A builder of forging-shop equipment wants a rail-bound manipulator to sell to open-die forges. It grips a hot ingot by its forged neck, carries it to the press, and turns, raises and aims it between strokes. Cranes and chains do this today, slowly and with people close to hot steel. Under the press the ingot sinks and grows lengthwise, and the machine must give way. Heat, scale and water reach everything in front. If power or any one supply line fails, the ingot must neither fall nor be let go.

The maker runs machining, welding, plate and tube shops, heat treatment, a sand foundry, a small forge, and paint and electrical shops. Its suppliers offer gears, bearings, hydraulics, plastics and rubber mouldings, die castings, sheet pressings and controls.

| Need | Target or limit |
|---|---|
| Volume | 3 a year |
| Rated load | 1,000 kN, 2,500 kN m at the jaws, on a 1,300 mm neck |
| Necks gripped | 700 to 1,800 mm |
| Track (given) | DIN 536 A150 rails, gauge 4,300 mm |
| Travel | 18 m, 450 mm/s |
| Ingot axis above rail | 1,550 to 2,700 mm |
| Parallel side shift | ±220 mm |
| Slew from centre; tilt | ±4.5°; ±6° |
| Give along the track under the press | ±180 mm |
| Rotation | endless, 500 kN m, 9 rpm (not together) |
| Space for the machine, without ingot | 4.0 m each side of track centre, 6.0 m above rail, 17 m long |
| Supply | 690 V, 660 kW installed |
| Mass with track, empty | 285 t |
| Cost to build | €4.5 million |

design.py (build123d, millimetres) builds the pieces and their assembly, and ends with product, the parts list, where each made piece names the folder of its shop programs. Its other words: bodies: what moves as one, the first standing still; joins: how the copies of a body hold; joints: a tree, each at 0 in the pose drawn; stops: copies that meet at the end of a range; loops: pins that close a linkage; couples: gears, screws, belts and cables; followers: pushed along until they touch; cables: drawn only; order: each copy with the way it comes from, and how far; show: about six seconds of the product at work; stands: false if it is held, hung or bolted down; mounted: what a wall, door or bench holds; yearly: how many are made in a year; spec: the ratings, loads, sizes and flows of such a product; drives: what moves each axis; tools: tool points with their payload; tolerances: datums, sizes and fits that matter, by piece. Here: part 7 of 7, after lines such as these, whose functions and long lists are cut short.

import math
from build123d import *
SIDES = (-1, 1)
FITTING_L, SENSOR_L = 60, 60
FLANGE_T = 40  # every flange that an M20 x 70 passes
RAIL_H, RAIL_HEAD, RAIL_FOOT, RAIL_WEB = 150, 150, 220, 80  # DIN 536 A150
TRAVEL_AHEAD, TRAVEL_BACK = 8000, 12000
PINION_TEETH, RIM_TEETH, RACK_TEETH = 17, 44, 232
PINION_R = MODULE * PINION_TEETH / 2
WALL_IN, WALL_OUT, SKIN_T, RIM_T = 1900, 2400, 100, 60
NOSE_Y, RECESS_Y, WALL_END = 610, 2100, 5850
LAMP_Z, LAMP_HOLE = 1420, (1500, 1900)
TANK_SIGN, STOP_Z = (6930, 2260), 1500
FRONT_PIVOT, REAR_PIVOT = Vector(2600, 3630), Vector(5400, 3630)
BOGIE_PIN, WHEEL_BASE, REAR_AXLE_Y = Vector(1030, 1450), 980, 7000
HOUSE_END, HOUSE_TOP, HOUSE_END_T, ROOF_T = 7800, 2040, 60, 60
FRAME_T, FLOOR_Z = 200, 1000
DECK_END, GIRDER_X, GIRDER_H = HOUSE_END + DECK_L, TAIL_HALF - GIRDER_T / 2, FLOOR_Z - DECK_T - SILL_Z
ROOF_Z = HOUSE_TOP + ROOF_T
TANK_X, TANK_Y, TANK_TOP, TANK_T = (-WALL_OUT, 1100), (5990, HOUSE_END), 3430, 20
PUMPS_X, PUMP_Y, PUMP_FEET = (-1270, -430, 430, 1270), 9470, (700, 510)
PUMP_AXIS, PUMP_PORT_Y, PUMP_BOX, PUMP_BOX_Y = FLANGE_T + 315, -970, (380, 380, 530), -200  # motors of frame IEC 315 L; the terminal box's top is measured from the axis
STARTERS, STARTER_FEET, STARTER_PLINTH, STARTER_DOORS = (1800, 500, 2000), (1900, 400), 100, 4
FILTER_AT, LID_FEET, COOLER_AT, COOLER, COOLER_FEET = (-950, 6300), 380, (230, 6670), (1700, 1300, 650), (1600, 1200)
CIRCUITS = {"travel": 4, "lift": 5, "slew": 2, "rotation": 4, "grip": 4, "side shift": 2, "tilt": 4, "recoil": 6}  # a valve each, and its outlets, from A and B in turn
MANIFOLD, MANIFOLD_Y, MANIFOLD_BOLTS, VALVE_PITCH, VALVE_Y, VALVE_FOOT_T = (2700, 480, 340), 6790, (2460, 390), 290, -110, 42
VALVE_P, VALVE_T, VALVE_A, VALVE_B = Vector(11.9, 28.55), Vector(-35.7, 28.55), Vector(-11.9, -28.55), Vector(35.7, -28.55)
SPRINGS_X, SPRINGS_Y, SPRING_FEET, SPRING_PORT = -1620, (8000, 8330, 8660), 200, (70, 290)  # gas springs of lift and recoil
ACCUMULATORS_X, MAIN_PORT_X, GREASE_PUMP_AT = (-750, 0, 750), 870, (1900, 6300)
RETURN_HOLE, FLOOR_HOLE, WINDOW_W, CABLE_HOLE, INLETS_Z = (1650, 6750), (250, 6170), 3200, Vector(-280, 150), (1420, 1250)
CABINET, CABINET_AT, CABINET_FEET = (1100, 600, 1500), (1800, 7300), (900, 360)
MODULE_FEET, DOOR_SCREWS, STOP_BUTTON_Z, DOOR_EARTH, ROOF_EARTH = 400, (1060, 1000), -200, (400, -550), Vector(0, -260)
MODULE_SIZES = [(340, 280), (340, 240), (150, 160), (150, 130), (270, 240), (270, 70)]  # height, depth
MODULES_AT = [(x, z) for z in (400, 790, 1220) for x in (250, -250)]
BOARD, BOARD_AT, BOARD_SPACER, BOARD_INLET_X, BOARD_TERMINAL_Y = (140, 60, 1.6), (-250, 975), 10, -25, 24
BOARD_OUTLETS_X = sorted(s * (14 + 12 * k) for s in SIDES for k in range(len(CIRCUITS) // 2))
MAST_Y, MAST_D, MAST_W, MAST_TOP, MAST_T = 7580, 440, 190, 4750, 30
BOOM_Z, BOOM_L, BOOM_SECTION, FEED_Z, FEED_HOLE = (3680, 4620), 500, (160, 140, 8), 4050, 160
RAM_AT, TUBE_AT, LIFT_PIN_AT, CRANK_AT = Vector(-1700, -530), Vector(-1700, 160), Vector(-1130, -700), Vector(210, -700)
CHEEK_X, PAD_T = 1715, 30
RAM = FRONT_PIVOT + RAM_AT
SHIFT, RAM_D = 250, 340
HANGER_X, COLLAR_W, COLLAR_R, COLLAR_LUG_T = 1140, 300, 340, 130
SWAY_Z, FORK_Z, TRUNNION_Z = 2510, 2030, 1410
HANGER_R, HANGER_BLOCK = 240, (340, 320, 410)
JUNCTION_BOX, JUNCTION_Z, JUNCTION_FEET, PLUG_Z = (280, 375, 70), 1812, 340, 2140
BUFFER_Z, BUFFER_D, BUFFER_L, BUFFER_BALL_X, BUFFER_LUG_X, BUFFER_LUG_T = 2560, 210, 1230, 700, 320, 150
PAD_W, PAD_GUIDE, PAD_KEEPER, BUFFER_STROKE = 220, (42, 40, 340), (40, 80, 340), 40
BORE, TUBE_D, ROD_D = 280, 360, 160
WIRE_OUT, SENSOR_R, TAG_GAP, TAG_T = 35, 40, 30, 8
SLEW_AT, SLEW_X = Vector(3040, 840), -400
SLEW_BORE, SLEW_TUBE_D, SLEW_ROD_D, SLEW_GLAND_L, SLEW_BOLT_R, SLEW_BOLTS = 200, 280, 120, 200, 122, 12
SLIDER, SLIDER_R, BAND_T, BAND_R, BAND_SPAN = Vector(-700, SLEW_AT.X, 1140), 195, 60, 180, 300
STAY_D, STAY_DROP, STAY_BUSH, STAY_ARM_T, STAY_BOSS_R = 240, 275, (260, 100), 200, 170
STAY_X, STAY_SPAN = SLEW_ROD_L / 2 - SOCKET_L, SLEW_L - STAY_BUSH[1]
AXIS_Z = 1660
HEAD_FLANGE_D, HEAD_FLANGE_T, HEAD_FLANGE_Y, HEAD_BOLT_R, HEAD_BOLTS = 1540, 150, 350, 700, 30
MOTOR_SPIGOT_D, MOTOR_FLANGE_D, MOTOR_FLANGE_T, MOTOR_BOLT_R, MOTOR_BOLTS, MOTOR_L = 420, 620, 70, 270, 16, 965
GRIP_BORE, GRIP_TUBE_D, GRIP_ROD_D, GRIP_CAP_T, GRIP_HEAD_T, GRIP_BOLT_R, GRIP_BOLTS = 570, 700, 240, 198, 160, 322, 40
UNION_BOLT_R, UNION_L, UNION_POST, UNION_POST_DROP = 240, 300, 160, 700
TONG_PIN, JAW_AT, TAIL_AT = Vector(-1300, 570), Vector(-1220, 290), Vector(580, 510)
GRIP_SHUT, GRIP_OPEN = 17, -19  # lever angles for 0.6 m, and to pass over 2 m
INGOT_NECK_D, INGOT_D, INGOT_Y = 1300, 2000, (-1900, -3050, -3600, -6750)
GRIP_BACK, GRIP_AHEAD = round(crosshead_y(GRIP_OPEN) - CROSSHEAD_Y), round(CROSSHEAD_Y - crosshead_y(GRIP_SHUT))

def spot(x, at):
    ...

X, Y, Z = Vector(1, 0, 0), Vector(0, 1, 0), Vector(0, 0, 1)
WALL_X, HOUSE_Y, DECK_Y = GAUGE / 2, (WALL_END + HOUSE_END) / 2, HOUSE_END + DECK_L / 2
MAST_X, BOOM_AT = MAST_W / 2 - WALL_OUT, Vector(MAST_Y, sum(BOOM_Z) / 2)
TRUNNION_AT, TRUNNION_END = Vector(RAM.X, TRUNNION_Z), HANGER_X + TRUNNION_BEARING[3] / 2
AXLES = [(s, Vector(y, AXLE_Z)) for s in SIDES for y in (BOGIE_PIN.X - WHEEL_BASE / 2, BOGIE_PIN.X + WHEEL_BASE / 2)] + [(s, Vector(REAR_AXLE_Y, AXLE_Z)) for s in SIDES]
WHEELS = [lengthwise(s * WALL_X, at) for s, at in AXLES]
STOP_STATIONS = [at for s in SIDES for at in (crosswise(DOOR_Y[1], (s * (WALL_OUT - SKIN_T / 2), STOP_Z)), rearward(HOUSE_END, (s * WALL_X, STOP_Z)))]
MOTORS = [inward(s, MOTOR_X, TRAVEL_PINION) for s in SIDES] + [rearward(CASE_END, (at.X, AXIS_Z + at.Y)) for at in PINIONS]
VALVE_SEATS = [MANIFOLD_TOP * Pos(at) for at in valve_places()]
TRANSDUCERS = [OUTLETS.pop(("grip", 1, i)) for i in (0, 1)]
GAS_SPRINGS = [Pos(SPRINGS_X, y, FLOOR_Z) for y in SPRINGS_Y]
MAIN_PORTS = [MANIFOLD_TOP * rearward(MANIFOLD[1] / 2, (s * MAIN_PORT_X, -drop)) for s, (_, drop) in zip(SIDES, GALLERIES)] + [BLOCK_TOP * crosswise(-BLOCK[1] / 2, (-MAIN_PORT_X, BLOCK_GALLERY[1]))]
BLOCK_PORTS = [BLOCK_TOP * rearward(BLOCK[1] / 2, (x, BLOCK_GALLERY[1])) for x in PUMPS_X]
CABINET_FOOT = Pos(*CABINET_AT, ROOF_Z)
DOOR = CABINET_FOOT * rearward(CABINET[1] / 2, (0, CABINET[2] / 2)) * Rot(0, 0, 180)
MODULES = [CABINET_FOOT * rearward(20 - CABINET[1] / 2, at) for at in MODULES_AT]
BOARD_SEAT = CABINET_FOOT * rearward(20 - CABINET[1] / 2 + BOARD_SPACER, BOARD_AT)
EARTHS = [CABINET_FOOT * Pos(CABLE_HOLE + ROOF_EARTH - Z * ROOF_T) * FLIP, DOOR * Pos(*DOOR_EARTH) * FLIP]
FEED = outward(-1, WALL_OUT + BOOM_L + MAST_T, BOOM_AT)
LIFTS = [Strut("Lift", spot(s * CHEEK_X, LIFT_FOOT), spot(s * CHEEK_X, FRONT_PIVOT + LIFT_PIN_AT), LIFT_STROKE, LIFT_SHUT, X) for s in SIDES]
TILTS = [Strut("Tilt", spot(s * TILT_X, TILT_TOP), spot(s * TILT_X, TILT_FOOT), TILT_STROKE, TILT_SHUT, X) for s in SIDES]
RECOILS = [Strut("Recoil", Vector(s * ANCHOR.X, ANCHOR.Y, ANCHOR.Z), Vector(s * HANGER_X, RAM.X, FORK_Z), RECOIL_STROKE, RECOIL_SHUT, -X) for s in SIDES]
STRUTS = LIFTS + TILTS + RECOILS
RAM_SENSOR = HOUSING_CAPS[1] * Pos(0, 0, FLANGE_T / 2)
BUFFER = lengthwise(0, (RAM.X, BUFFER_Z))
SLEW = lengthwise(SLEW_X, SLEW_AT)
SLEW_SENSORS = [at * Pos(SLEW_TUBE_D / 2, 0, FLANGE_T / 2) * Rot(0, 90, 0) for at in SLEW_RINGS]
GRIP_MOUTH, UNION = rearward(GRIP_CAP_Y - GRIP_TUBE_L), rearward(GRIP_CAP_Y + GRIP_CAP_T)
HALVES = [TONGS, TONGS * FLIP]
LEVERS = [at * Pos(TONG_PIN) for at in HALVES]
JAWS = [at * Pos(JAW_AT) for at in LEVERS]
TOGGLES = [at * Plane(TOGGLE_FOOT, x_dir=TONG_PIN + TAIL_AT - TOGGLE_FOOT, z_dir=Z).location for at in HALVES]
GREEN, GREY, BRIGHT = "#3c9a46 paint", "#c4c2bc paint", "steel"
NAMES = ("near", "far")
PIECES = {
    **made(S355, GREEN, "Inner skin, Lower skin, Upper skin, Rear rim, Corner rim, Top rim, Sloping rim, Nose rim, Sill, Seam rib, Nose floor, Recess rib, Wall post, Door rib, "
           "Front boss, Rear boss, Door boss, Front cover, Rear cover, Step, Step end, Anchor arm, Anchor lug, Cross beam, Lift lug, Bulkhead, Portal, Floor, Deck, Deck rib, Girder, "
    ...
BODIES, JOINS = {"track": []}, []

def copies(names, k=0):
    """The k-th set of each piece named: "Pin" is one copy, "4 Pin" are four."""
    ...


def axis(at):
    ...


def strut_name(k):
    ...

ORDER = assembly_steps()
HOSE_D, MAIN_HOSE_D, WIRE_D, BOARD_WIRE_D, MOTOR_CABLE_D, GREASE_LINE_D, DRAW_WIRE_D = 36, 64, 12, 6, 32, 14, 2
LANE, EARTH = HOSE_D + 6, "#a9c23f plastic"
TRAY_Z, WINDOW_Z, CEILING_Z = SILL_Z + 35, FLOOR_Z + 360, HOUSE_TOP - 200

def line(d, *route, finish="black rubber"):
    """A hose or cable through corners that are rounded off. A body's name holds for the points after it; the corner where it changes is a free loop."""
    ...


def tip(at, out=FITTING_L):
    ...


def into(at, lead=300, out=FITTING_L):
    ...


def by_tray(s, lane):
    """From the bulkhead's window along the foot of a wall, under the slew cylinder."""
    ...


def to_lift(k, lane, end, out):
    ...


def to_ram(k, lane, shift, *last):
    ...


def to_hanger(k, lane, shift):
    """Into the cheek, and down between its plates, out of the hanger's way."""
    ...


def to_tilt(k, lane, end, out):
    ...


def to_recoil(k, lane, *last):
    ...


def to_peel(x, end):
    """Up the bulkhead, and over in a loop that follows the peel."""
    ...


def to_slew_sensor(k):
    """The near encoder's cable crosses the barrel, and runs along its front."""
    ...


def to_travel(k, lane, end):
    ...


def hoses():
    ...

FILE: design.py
def wires():
    depths, front = [depth for _, depth in MODULE_SIZES], CABINET_AT[1] + CABLE_HOLE.Y
    low, high, plinth = FLOOR_Z + 20, FLOOR_Z + 600, DECK_END - STARTERS[1]

    def terminal(k, x=0, z=0):
        return (MODULES[k] * Pos(x, z, depths[k])).position

    def down(start, angle, radius, level):
        """From a module's face through the cabinet's floor."""
        hole = CABINET_FOOT.position + CABLE_HOLE + Vector(radius, 0).rotate(Axis.Z, angle)
        return start, (start.X, hole.Y, start.Z), (hole.X, hole.Y, start.Z - 260), (hole.X, hole.Y, level)

    def via_window(first, *route):
        x = max(-1500, min(1500, first[0]))
        return (x, MANIFOLD_Y + 250, CEILING_Z), (x, 6350, CEILING_Z), (x, 6200, WINDOW_Z), (x, first[1], WINDOW_Z), *route

    def from_ceiling(x, y, *route):
        return (x, MANIFOLD_Y + 300, CEILING_Z), (x, y, CEILING_Z), *route

    def to_starters(x, z):
        """Through the portal, and along the deck between the middle pumps."""
        return (x + 250, 7250, high + z), (x + 250, 8100, high + z), (x, 8400, high + z), (x, 8850 + z, high + z), (x, 8850 + z, low + z), (x, plinth, low + z)

    routes = []
    for k, s in enumerate(SIDES):
        x, end = s * WALL_X, (MOTORS[2 + k] * Pos(0, -50, MOTOR_L - 40)).position
        *tray, foot = by_tray(s, 2.1)
        jamb, back = (tip(at, 30) - X * s * 40 for at in STOP_STATIONS[2 * k:2 * k + 2])
        routes += [via_window(*route) for route in (
            to_lift(k, 1.7, LIFTS[k].sensor, SENSOR_L), to_tilt(k, 2, TILTS[k].sensor, SENSOR_L), to_recoil(k, 2, *[(RECOILS[k].sensor * Pos(at)).position for at in ((-s * 230, 600, -800), (-s * 230, 600, 35), (0, 600, 35), (0, SENSOR_R, 35))]),
            to_slew_sensor(k), to_peel(end.X, tuple(end)), ((s * 1300, jamb.Y, STOP_Z), (s * 1600, jamb.Y, STOP_Z), jamb),
            (*tray, foot, (*foot[:2], 900), (s * 1480, 2700, LAMP_HOLE[1]), (s * 1480, *LAMP_HOLE), (x, *LAMP_HOLE), (x, 850, 1750), (x, 820, LAMP_Z), (x, NOSE_Y + RIM_T, LAMP_Z)))]
        routes += [from_ceiling(s * FLOOR_HOLE[0], FLOOR_HOLE[1], *to_travel(k, 1, tip(MOTORS[k], MOTOR_L))), from_ceiling(s * 1480, 7350, (s * 1480, 7350, STOP_Z), (s * 1480, back.Y, STOP_Z), back)]
    routes += [via_window(*to_ram(1, 5.2, 45, *into(RAM_SENSOR, 120, SENSOR_L))), via_window(*to_peel(0, (0, UNION.position.Y + UNION_L - 30, AXIS_Z + 50))),
               via_window(*to_hanger(0, 5.2, 45), (-1700, 1000, 2450), "near hanger", (-1600, 600, 1500), (-1420, 640, 1850), (-HANGER_X - JUNCTION_BOX[0] / 2, RAM.X - HANGER_R - 35, 1850))]
    routes += [from_ceiling(at.position.X + t * 70, tip(at, 200).Y, tip(at, 200) + X * t * 70, *into(at, 60, 90)) for t, at in zip((1, -1), TRANSDUCERS)]
    for n, at in enumerate(GAS_SPRINGS):
        x, end = -1380 + 20 * n, (at * Pos(SPRING_PORT[0], -50, 330)).position
        routes.append(from_ceiling(x, 7350, (x, 7350, 1620), (x, end.Y, 1620), end))
    starts = [terminal(5, 25 * (n // 2) - 160, 60 * (n % 2) - 30) for n in range(len(routes))] + [terminal(4, 40 * n - 140) for n in range(len(CIRCUITS))]
    routes += [from_ceiling(at.position.X, at.position.Y, tip(at, 260)) for at in VALVE_SEATS]
    runs = [line(WIRE_D, *down(start, n * 360 / len(routes), 62 - 13 * (n % 2), CEILING_Z), *route) for n, (start, route) in enumerate(zip(starts, routes))]
    for n, x in enumerate(PUMPS_X):
        core, stack = Vector(0, 0, 24).rotate(Axis.X, 90 * n), 36 * (n // 2)
        inlet = CABINET_FOOT.position + Vector(-CABINET[0] / 2, CABLE_HOLE.Y, INLETS_Z[0]) + core
        phase = terminal(0, 80 * n - 120, -130) if n < 3 else terminal(5, 0, 100)  # the fourth core is the earth
        onward = terminal(0, 80 * n - 120, 130) if n < 3 else terminal(5, 120, 100)
        gap = math.copysign(sum(PUMPS_X[2:]) / 2, x)  # a motor's cable rises between it and its neighbour
        lane, box = gap + math.copysign(17, x - gap), Vector(x - math.copysign(PUMP_BOX[0] / 2, x - gap), PUMP_Y + PUMP_BOX_Y, FLOOR_Z + PUMP_AXIS + PUMP_BOX[2] - 100)
        runs += [line(MOTOR_CABLE_D, *down(onward, 90 * n, 26, high + stack), *to_starters(18 * SIDES[n % 2], stack)),
                 line(MOTOR_CABLE_D, (lane, plinth, low), (lane, box.Y, low), (lane, box.Y, box.Z), box),
                 line(MOTOR_CABLE_D, Vector(FEED.position.X, MAST_Y, FEED_Z) + core, Vector(MAST_X + 600, MAST_Y, FEED_Z) + core, (MAST_X + 1400, MAST_Y + core.Y, inlet.Z), (700, MAST_Y + core.Y, inlet.Z),
                      inlet - X * 250, inlet + X * 300, (phase.X, inlet.Y, phase.Z), phase)]
    runs.append(line(WIRE_D, *down(terminal(3, -120), 45, 38, high + 65), *to_starters(0, 65)))
    remote, inlet = terminal(5, -100, -100), CABINET_FOOT.position + Vector(-CABINET[0] / 2, CABLE_HOLE.Y, INLETS_Z[1] + 25)
    runs.append(line(WIRE_D, *[(x, MAST_Y, FEED_Z - 60) for x in (FEED.position.X, MAST_X + 500)], (MAST_X + 1300, MAST_Y + 70, inlet.Z + 120), (1170, MAST_Y + 70, inlet.Z + 120),
                     (1170, inlet.Y, inlet.Z), inlet + X * 100, (remote.X, inlet.Y, remote.Z), remote))
    ends = ((1, (*COOLER_AT, TANK_TOP + COOLER[2])), (5, (*FILTER_AT, TANK_TOP + 270)), (5, (*GREASE_PUMP_AT, ROOF_Z + 650)))
    for n, (k, (x, y, z)) in enumerate(ends):
        start, lane, level = terminal(k, 170, 40 * n), front + 20 * n - 20, TANK_TOP + 900 - 20 * n
        runs.append(line(WIRE_D, start, (start.X, lane, start.Z), (start.X - 100, lane, ROOF_Z + INLETS_Z[1]), (1170, lane, ROOF_Z + INLETS_Z[1]), (1170, lane, level), (1170, y, level), (x, y, level), (x, y, z)))
    for a, b in ((0, 1), (0, 2), (2, 3), (2, 4), (3, 1), (3, 4), (3, 5), (4, 5)):
        start, end = terminal(a, 20 * b - 40, -40), terminal(b, 20 * a - 40, 40)
        runs.append(line(WIRE_D, start, (start.X, front - 80, start.Z), (end.X, front - 80, end.Z), end))
    on_board = lambda x, y: (BOARD_SEAT * Pos(x, y, BOARD[2] + 5)).position
    inlet, supply = on_board(BOARD_INLET_X, BOARD_TERMINAL_Y + 4), terminal(2, -100, -50)
    runs.append(line(BOARD_WIRE_D, supply, supply + Y * 60, (inlet.X, supply.Y + 60, inlet.Z - 50), inlet - Z * 50, inlet))
    for x in BOARD_OUTLETS_X:
        outlet = on_board(x, -BOARD_TERMINAL_Y - 4)
        runs.append(line(BOARD_WIRE_D, outlet, (outlet.X, outlet.Y, MODULES_AT[5][1] - MODULE_SIZES[5][0] / 2 + ROOF_Z)))
    bar_ends, (roof, door) = [terminal(5, x, 100) for x in (-60, 60)], [tip(at, 8) for at in EARTHS]
    runs += [line(WIRE_D, *down(bar_ends[0], 225, 38, HOUSE_TOP - 130), (roof.X, roof.Y, HOUSE_TOP - 130), roof, finish=EARTH),
             line(WIRE_D, bar_ends[1], bar_ends[1] + Y * 180, door - Y * 150, door, finish=EARTH)]
    button, start = (DOOR * Pos(0, STOP_BUTTON_Z, -40)).position, terminal(3, 120)
    return runs + [line(WIRE_D, start, start + Y * 150, button - Y * 150, button)]


def draw_wires():
    reach = lambda at, z: (at * Pos(0, TUBE_D / 2 + WIRE_OUT, z)).position
    runs = [(f"{strut_name(k)} barrel", reach(c.ring, FLANGE_T / 2 + SENSOR_R), f"{strut_name(k)} rod", reach(c.tag, 0)) for k, c in enumerate(STRUTS)]
    for s, at in zip(SIDES, SLEW_SENSORS):
        start = tip(at, WIRE_OUT) + X * s * SENSOR_R
        runs.append(("slew barrel", start, "cross slide", (s * (STAY_X - STAY_ARM_T), start.Y, start.Z)))
    return [line(DRAW_WIRE_D, *run, finish=BRIGHT) for run in runs]


# ---- The product: motion

def joint(name, kind, on, moves, at, way, **more):
    return {"name": name, "type": kind, "on": on, "moves": moves, "at": list(at), "axis": list(way), **more}


def loop(first, second, at, way=X, **more):
    return {"between": [first, second], "at": list(at), "axis": list(way), **more}


def drive(name, by, rated, speed, brake=True):
    return {"joint": name, "by": by, "rated": round(rated), "peak": round(rated * PEAK_PRESSURE / PRESSURE), "speed": speed, "brake": brake}


def area(bore, rod=0):
    return math.pi / 4 * (bore**2 - rod**2)


PRESSURE, PEAK_PRESSURE = 32, 35  # MPa, at the pumps' cut-off and at their relief valves
RECOIL_PRESSURE, SHIFT_PRESSURE = 24, 11  # behind reducing valves; the recoil pushes at 16, and the grip shuts at the full pressure and opens at 8
MOTOR_TORQUE = 250 * PRESSURE / (2 * math.pi) * 90 * 0.92  # N m at a gear motor's shaft
PEEL_AXIS, LOAD_ARM = Vector(0, HEAD_FLANGE_Y, AXIS_Z), 2500  # the rated load hangs this far ahead of the jaws

JOINTS = [
    joint("travel", "slide", "track", "carriage", (0, BOGIE_PIN.X, RAIL_H), -Y, range=[-TRAVEL_BACK, TRAVEL_AHEAD], lifts_off=True),
    *[joint(f"{n} bogie", "hinge", "carriage", f"{n} bogie", spot(s * WALL_X, BOGIE_PIN), X, range=[-2, 2]) for s, n in zip(SIDES, NAMES)],
    *[joint(f"wheel {k + 1}", "hinge", f"{NAMES[k // 2]} bogie" if k < 4 else "carriage", f"wheel {k + 1}", at.position, X) for k, at in enumerate(WHEELS)],
    *[joint(f"{n} travel pinion", "hinge", "carriage", f"{n} travel pinion", at.position, X) for n, at in zip(NAMES, MOTORS)],
    joint("front lever", "hinge", "carriage", "front lever", spot(0, FRONT_PIVOT), -X),
    joint("rear lever", "hinge", "carriage", "rear lever", spot(0, REAR_PIVOT), -X),
    joint("side shift", "slide", "front lever", "ram", spot(0, RAM), X, range=[-SHIFT, SHIFT]),
    joint("barrel", "hinge", "ram", "barrel", spot(0, RAM), X),
    joint("buffer pad", "slide", "barrel", "buffer pad", (-BUFFER_BALL_X, RAM.X, BUFFER_Z), Z)]
LOOPS = []
for s, n, lift, tilt, recoil in zip(SIDES, NAMES, LIFTS, TILTS, RECOILS):
    stroke = lambda c: {"range": c.range} if s < 0 else {}
    JOINTS += [
        joint(f"{n} coupler", "hinge", "front lever", f"{n} coupler", spot(s * CHEEK_X, FRONT_PIVOT + CRANK_AT), X),
        joint(f"{n} lift eye", "hinge", "carriage", f"{n} lift barrel", lift.base, X),
        joint("lift" if s < 0 else "far lift", "slide", f"{n} lift barrel", f"{n} lift rod", lift.mouth.position, lift.way, **stroke(lift)),
        joint(f"{n} collar", "hinge", "ram", f"{n} collar", spot(s * HANGER_X, RAM), X),
        joint(f"{n} sway", "hinge", f"{n} collar", f"{n} hanger", (s * HANGER_X, RAM.X, SWAY_Z), Y),
        joint(f"{n} tilt eye", "ball", "rear lever", f"{n} tilt barrel", tilt.base, tilt.way),
        joint("tilt" if s < 0 else "far tilt", "slide", f"{n} tilt barrel", f"{n} tilt rod", tilt.mouth.position, tilt.way, **stroke(tilt)),
        joint(f"{n} recoil eye", "ball", "carriage", f"{n} recoil barrel", recoil.base, recoil.way),
        joint("recoil" if s < 0 else "far recoil", "slide", f"{n} recoil barrel", f"{n} recoil rod", recoil.mouth.position, recoil.way, **stroke(recoil))]
    LOOPS += [loop(f"{n} coupler", "rear lever", spot(s * CHEEK_X, REAR_PIVOT + CRANK_AT), X), loop(f"{n} lift rod", "front lever", lift.tip, X),
              loop(f"{n} tilt rod", "peel", tilt.tip, type="ball"), loop(f"{n} recoil rod", f"{n} hanger", recoil.tip, type="ball")]
JOINTS += [
    joint("near trunnion", "ball", "near hanger", "peel", spot(-HANGER_X, TRUNNION_AT), X),
    joint("buffer", "slide", "peel", "buffer rod", BUFFER.position, X, range=[-BUFFER_STROKE, BUFFER_STROKE], holds_by=["Buffer case-1", "Buffer rod-1"]),
    joint("cross slide", "slide", "carriage", "cross slide", spot(0, SLEW_AT), Z),
    joint("slew", "slide", "cross slide", "slew barrel", SLEW.position, X, range=[-SHIFT, SHIFT]),
    joint("slider", "slide", "peel", "slider", SLIDER, Y),
    joint("rotation", "hinge", "peel", "spindle", PEEL_AXIS, Y),
    *[joint(f"{n} turning pinion", "hinge", "peel", f"{n} turning pinion", at.position, Y) for n, at in zip(NAMES, MOTORS[2:])],
    joint("grip", "slide", "spindle", "grip rod", GRIP_MOUTH.position, Y, range=[-GRIP_AHEAD, GRIP_BACK]),
    *[j for k in (0, 1) for j in (
        joint(f"toggle {k + 1}", "hinge", "grip rod", f"toggle {k + 1}", TOGGLES[k].position, axis(HALVES[k])),
        joint(f"tong lever {k + 1}", "hinge", "spindle", f"tong lever {k + 1}", LEVERS[k].position, axis(HALVES[k])),
        joint(f"jaw {k + 1}", "hinge", f"tong lever {k + 1}", f"jaw {k + 1}", JAWS[k].position, axis(HALVES[k]), range=[-GRIP_SHUT, -GRIP_OPEN], holds_by="load"))],
    joint("ingot", "slide", "spindle", "ingot", (0, INGOT_Y[0], AXIS_Z), -Y, range=[0, 1200], loose=True)]  # the jaws clamp it; when they open, it lies on the press's die
LOOPS += [loop("far hanger", "peel", spot(HANGER_X, TRUNNION_AT), type="ball"), loop("buffer pad", "buffer rod", (-BUFFER_BALL_X, RAM.X, BUFFER_Z), type="ball"), loop("slider", "slew barrel", SLIDER, Y, type="ball"),
          *[loop(f"toggle {k + 1}", f"tong lever {k + 1}", (LEVERS[k] * Pos(TAIL_AT)).position, axis(HALVES[k])) for k in (0, 1)]]

# Side shift and slew together move the peel sideways; the controller keeps them within 190 of each other, which slews it 5 degrees
AT_REST = {"travel": 0, "lift": 0, "side shift": 0, "slew": 0, "tilt": 0, "recoil": 0, "buffer": 0}
SUSPENSION = ("lift", "side shift", "slew", "tilt", "recoil", "buffer")
for one in JOINTS:
    if one["name"] in SUSPENSION:  # while one of these runs, valves and springs hold the others; as the peel swings, oil passes from one recoil cylinder to the other
        free = (one["name"], "recoil") if one["name"] in ("side shift", "slew") else (one["name"],)
        one["after"] = {name: 0 for name in SUSPENSION if name not in free}

product = {
    "name": "Rail-bound forging manipulator",
    "yearly": 3,
    "pieces": PIECES,
    "bodies": BODIES,
    "joins": JOINS,
    "joints": JOINTS,
    "loops": LOOPS,
    "stops": [
        {"joint": "travel", "at": TRAVEL_AHEAD, "between": ["Bogie front-1", "Track buffer-1"]},
        {"joint": "travel", "at": -TRAVEL_BACK, "between": ["House end-1", "Track buffer-2"]},
        *[{"joint": "side shift", "at": s * SHIFT, "between": ["Ram-1", cap]} for s, cap in zip(SIDES, ("Housing cap-1", "Sensor cap-1"))],
        *[{"joint": "slew", "at": -s * SHIFT, "between": ["Slew piston-1", f"Slew gland-{k + 1}"]} for k, s in enumerate(SIDES)],
        *[{"joint": STRUTS[k].kind.lower(), "at": at, "between": copies(f"Piston, {end}", k)} for k in (0, 2, 4) for at, end in zip(STRUTS[k].range, ("Cylinder base", "Gland"))],
        *[{"joint": "buffer", "at": s * BUFFER_STROKE, "between": ["Buffer rod-1", "Buffer case-1"]} for s in SIDES],
        {"joint": "grip", "at": -GRIP_AHEAD, "between": ["Grip piston plate-1", "Grip stop-1"]},
        {"joint": "grip", "at": GRIP_BACK, "between": ["Grip piston back-1", "Grip cap-1"]}],
    "followers": [{"joint": f"{n} bogie", "between": [f"Wheel-{2 * k + 1}", f"Rail-{k + 1}"], "toward": 1} for k, n in enumerate(NAMES)],

    "couples": [
        *[{"follows": f"wheel {k + 1}", "drive": "travel", "friction": True, "between": [f"Wheel-{k + 1}", f"Rail-{(s + 3) // 2}"]} for k, (s, _) in enumerate(AXLES)],
        *[{"follows": f"{n} travel pinion", "drive": "travel", "ratio": math.degrees(1 / PINION_R), "between": [f"Pinion-{k + 1}", f"Rack-{k + 1}"]} for k, n in enumerate(NAMES)],
        *[{"follows": f"{n} turning pinion", "drive": "rotation", "ratio": -RIM_TEETH / PINION_TEETH, "between": [f"Turning pinion-{k + 1}", "Gear rim-1"]} for k, n in enumerate(NAMES)]],
    # Travel, lift, tilt, recoil and rotation each have two motors or cylinders in parallel: one is named, with the force of both
    # Travel and rotation give their force in the motors' large displacement and their speed in the small one
    # A cylinder's brake is its load-holding valve. Lift and tilt are rated pushing, recoil pulling; the grip's pressure falls as the tongs close, to keep each pair of links under 7.4 MN
    "drives": [
        drive("travel", ["Gear motor-1", "Motor shaft-1"], 2000 * MOTOR_TORQUE / PINION_R, 500),
        drive("lift", ["Lift tube-1", "Lift rod-1"], 2 * PRESSURE * area(BORE), 60),
        drive("side shift", ["Housing tube-1", "Ram-1"], SHIFT_PRESSURE * area(RAM_D), 50),
        drive("slew", ["Slew tube-1", "Slew rod-1"], PRESSURE * area(SLEW_BORE, SLEW_ROD_D), 50),
        drive("tilt", ["Tilt tube-1", "Tilt rod-1"], 2 * PRESSURE * area(BORE), 50),
        drive("recoil", ["Recoil tube-1", "Recoil rod-1"], 2 * RECOIL_PRESSURE * area(BORE, ROD_D), 80),
        drive("rotation", ["Gear motor-3", "Motor shaft-3"], 2 * MOTOR_TORQUE * RIM_TEETH / PINION_TEETH, 60),
        drive("grip", ["Grip tube-1", "Grip rod-1"], PRESSURE * area(GRIP_BORE), 25)],
    "tools": [{"on": "Tong head-1", "at": [0, TONG_PIN.X + JAW_AT.X - LOAD_ARM, AXIS_Z], "payload_kg": 100000}],
    # Supply: 690 V from the feed box by cores of 300 mm2 to the main breaker, set to 700 A, and on to the pump starters, which feed four motors (160 kW, 165 A and 4 x 50 mm2 each);
    # the fan starter feeds the cooler's fan (15 kW).
    # 24 V 40 A from the control supply feeds the safety controller, the valve amplifiers (2 A a valve), the brakes (3 A each), the sensors, the lamps and the grease pump.
    # The sensor board takes 24 V 1 A from the control supply, and gives each axis's sensors a 0.2 A fuse and a pair of wires to the terminal strip.
    # Each servo valve has an amplifier and a cable; each gear motor has a cable for its brake and encoder, and the rotary union one for its encoder.
    # Nine stroke sensors, the grip's two pressure transducers, the springing accumulators, the filter's switches and the hanger's junction box go to the terminal strip, and from there to the safety controller.
    # One accumulator springs the lift and two the recoil, so that the peel gives way to the press; their valves shut them off for handling.
    # The stop button, four stop stations and the press's own stop, which comes in by the feed box, each open two channels of the safety controller,
    # which drops the starters, the amplifiers and the brakes; check valves hold lift and grip.
    # If a hose breaks, the burst valves in the ports of the lift and tilt cylinders shut.
    # Oil: tank, pumps, accumulator block, pressure gallery at 32 MPa, valves, cylinders and motors, return gallery, cooler, filter, tank.
    # The feed's fourth core goes to the earth bar, and from there a wire each to the frame, the door and the pump starters; each motor's cable has its own earth core.
    # Leak-oil lines and hose clamps are left out
    "cables": hoses() + wires() + draw_wires(),
    "order": ORDER,
    "show": [
        {"move": {**AT_REST, "lift": 550}, "seconds": 1.2},
        {"move": {**AT_REST, "lift": 550, "travel": 1000, "rotation": 90}, "seconds": 1.2},
        {"move": {**AT_REST, "lift": 550, "travel": 1000, "rotation": 90, "tilt": 200, "recoil": 60}, "seconds": 1},
        {"move": {**AT_REST, "lift": 550, "travel": 1000, "rotation": 180, "side shift": 200, "slew": 100}, "seconds": 1.2},
        {"move": {**AT_REST, "rotation": 180}, "seconds": 1.2},
        {"move": {**AT_REST, "rotation": 180, "grip": 300}, "seconds": 1},
    ],
    "spec": {
        "grams": 285e6,
        "volts": 690, "watts": 660e3,
        "flows": [{"of": "hydraulic oil", "bar": 10 * PRESSURE, "in": list(tip(a, -10)), "out": list(tip(b, -10)), "bore": 20}
                  for a, b in ((BLOCK_PORTS[0], MAIN_PORTS[2]), (MAIN_PORTS[0], VALVE_SEATS[0] * Pos(VALVE_P)))],
        "loads": [*[{"in": tube, "bar": 10 * PRESSURE} for tube in copies("Lift tube, Tilt tube, Recoil tube, Slew tube, Grip tube, Manifold")],
                  {"joint": "rotation", "newton_metres": 500e3}]},
    # The grip cap is bolted to the spindle on trial, the three dowel holes are finished through both, and the two are marked to match
    "tolerances": {"together": [["Spindle", "Grip cap"]]},
    "stands": False,
    "mounted": copies("2 Rail, 2 Rack"),  # grouted into the foundation, whose anchors and clips are left out
}
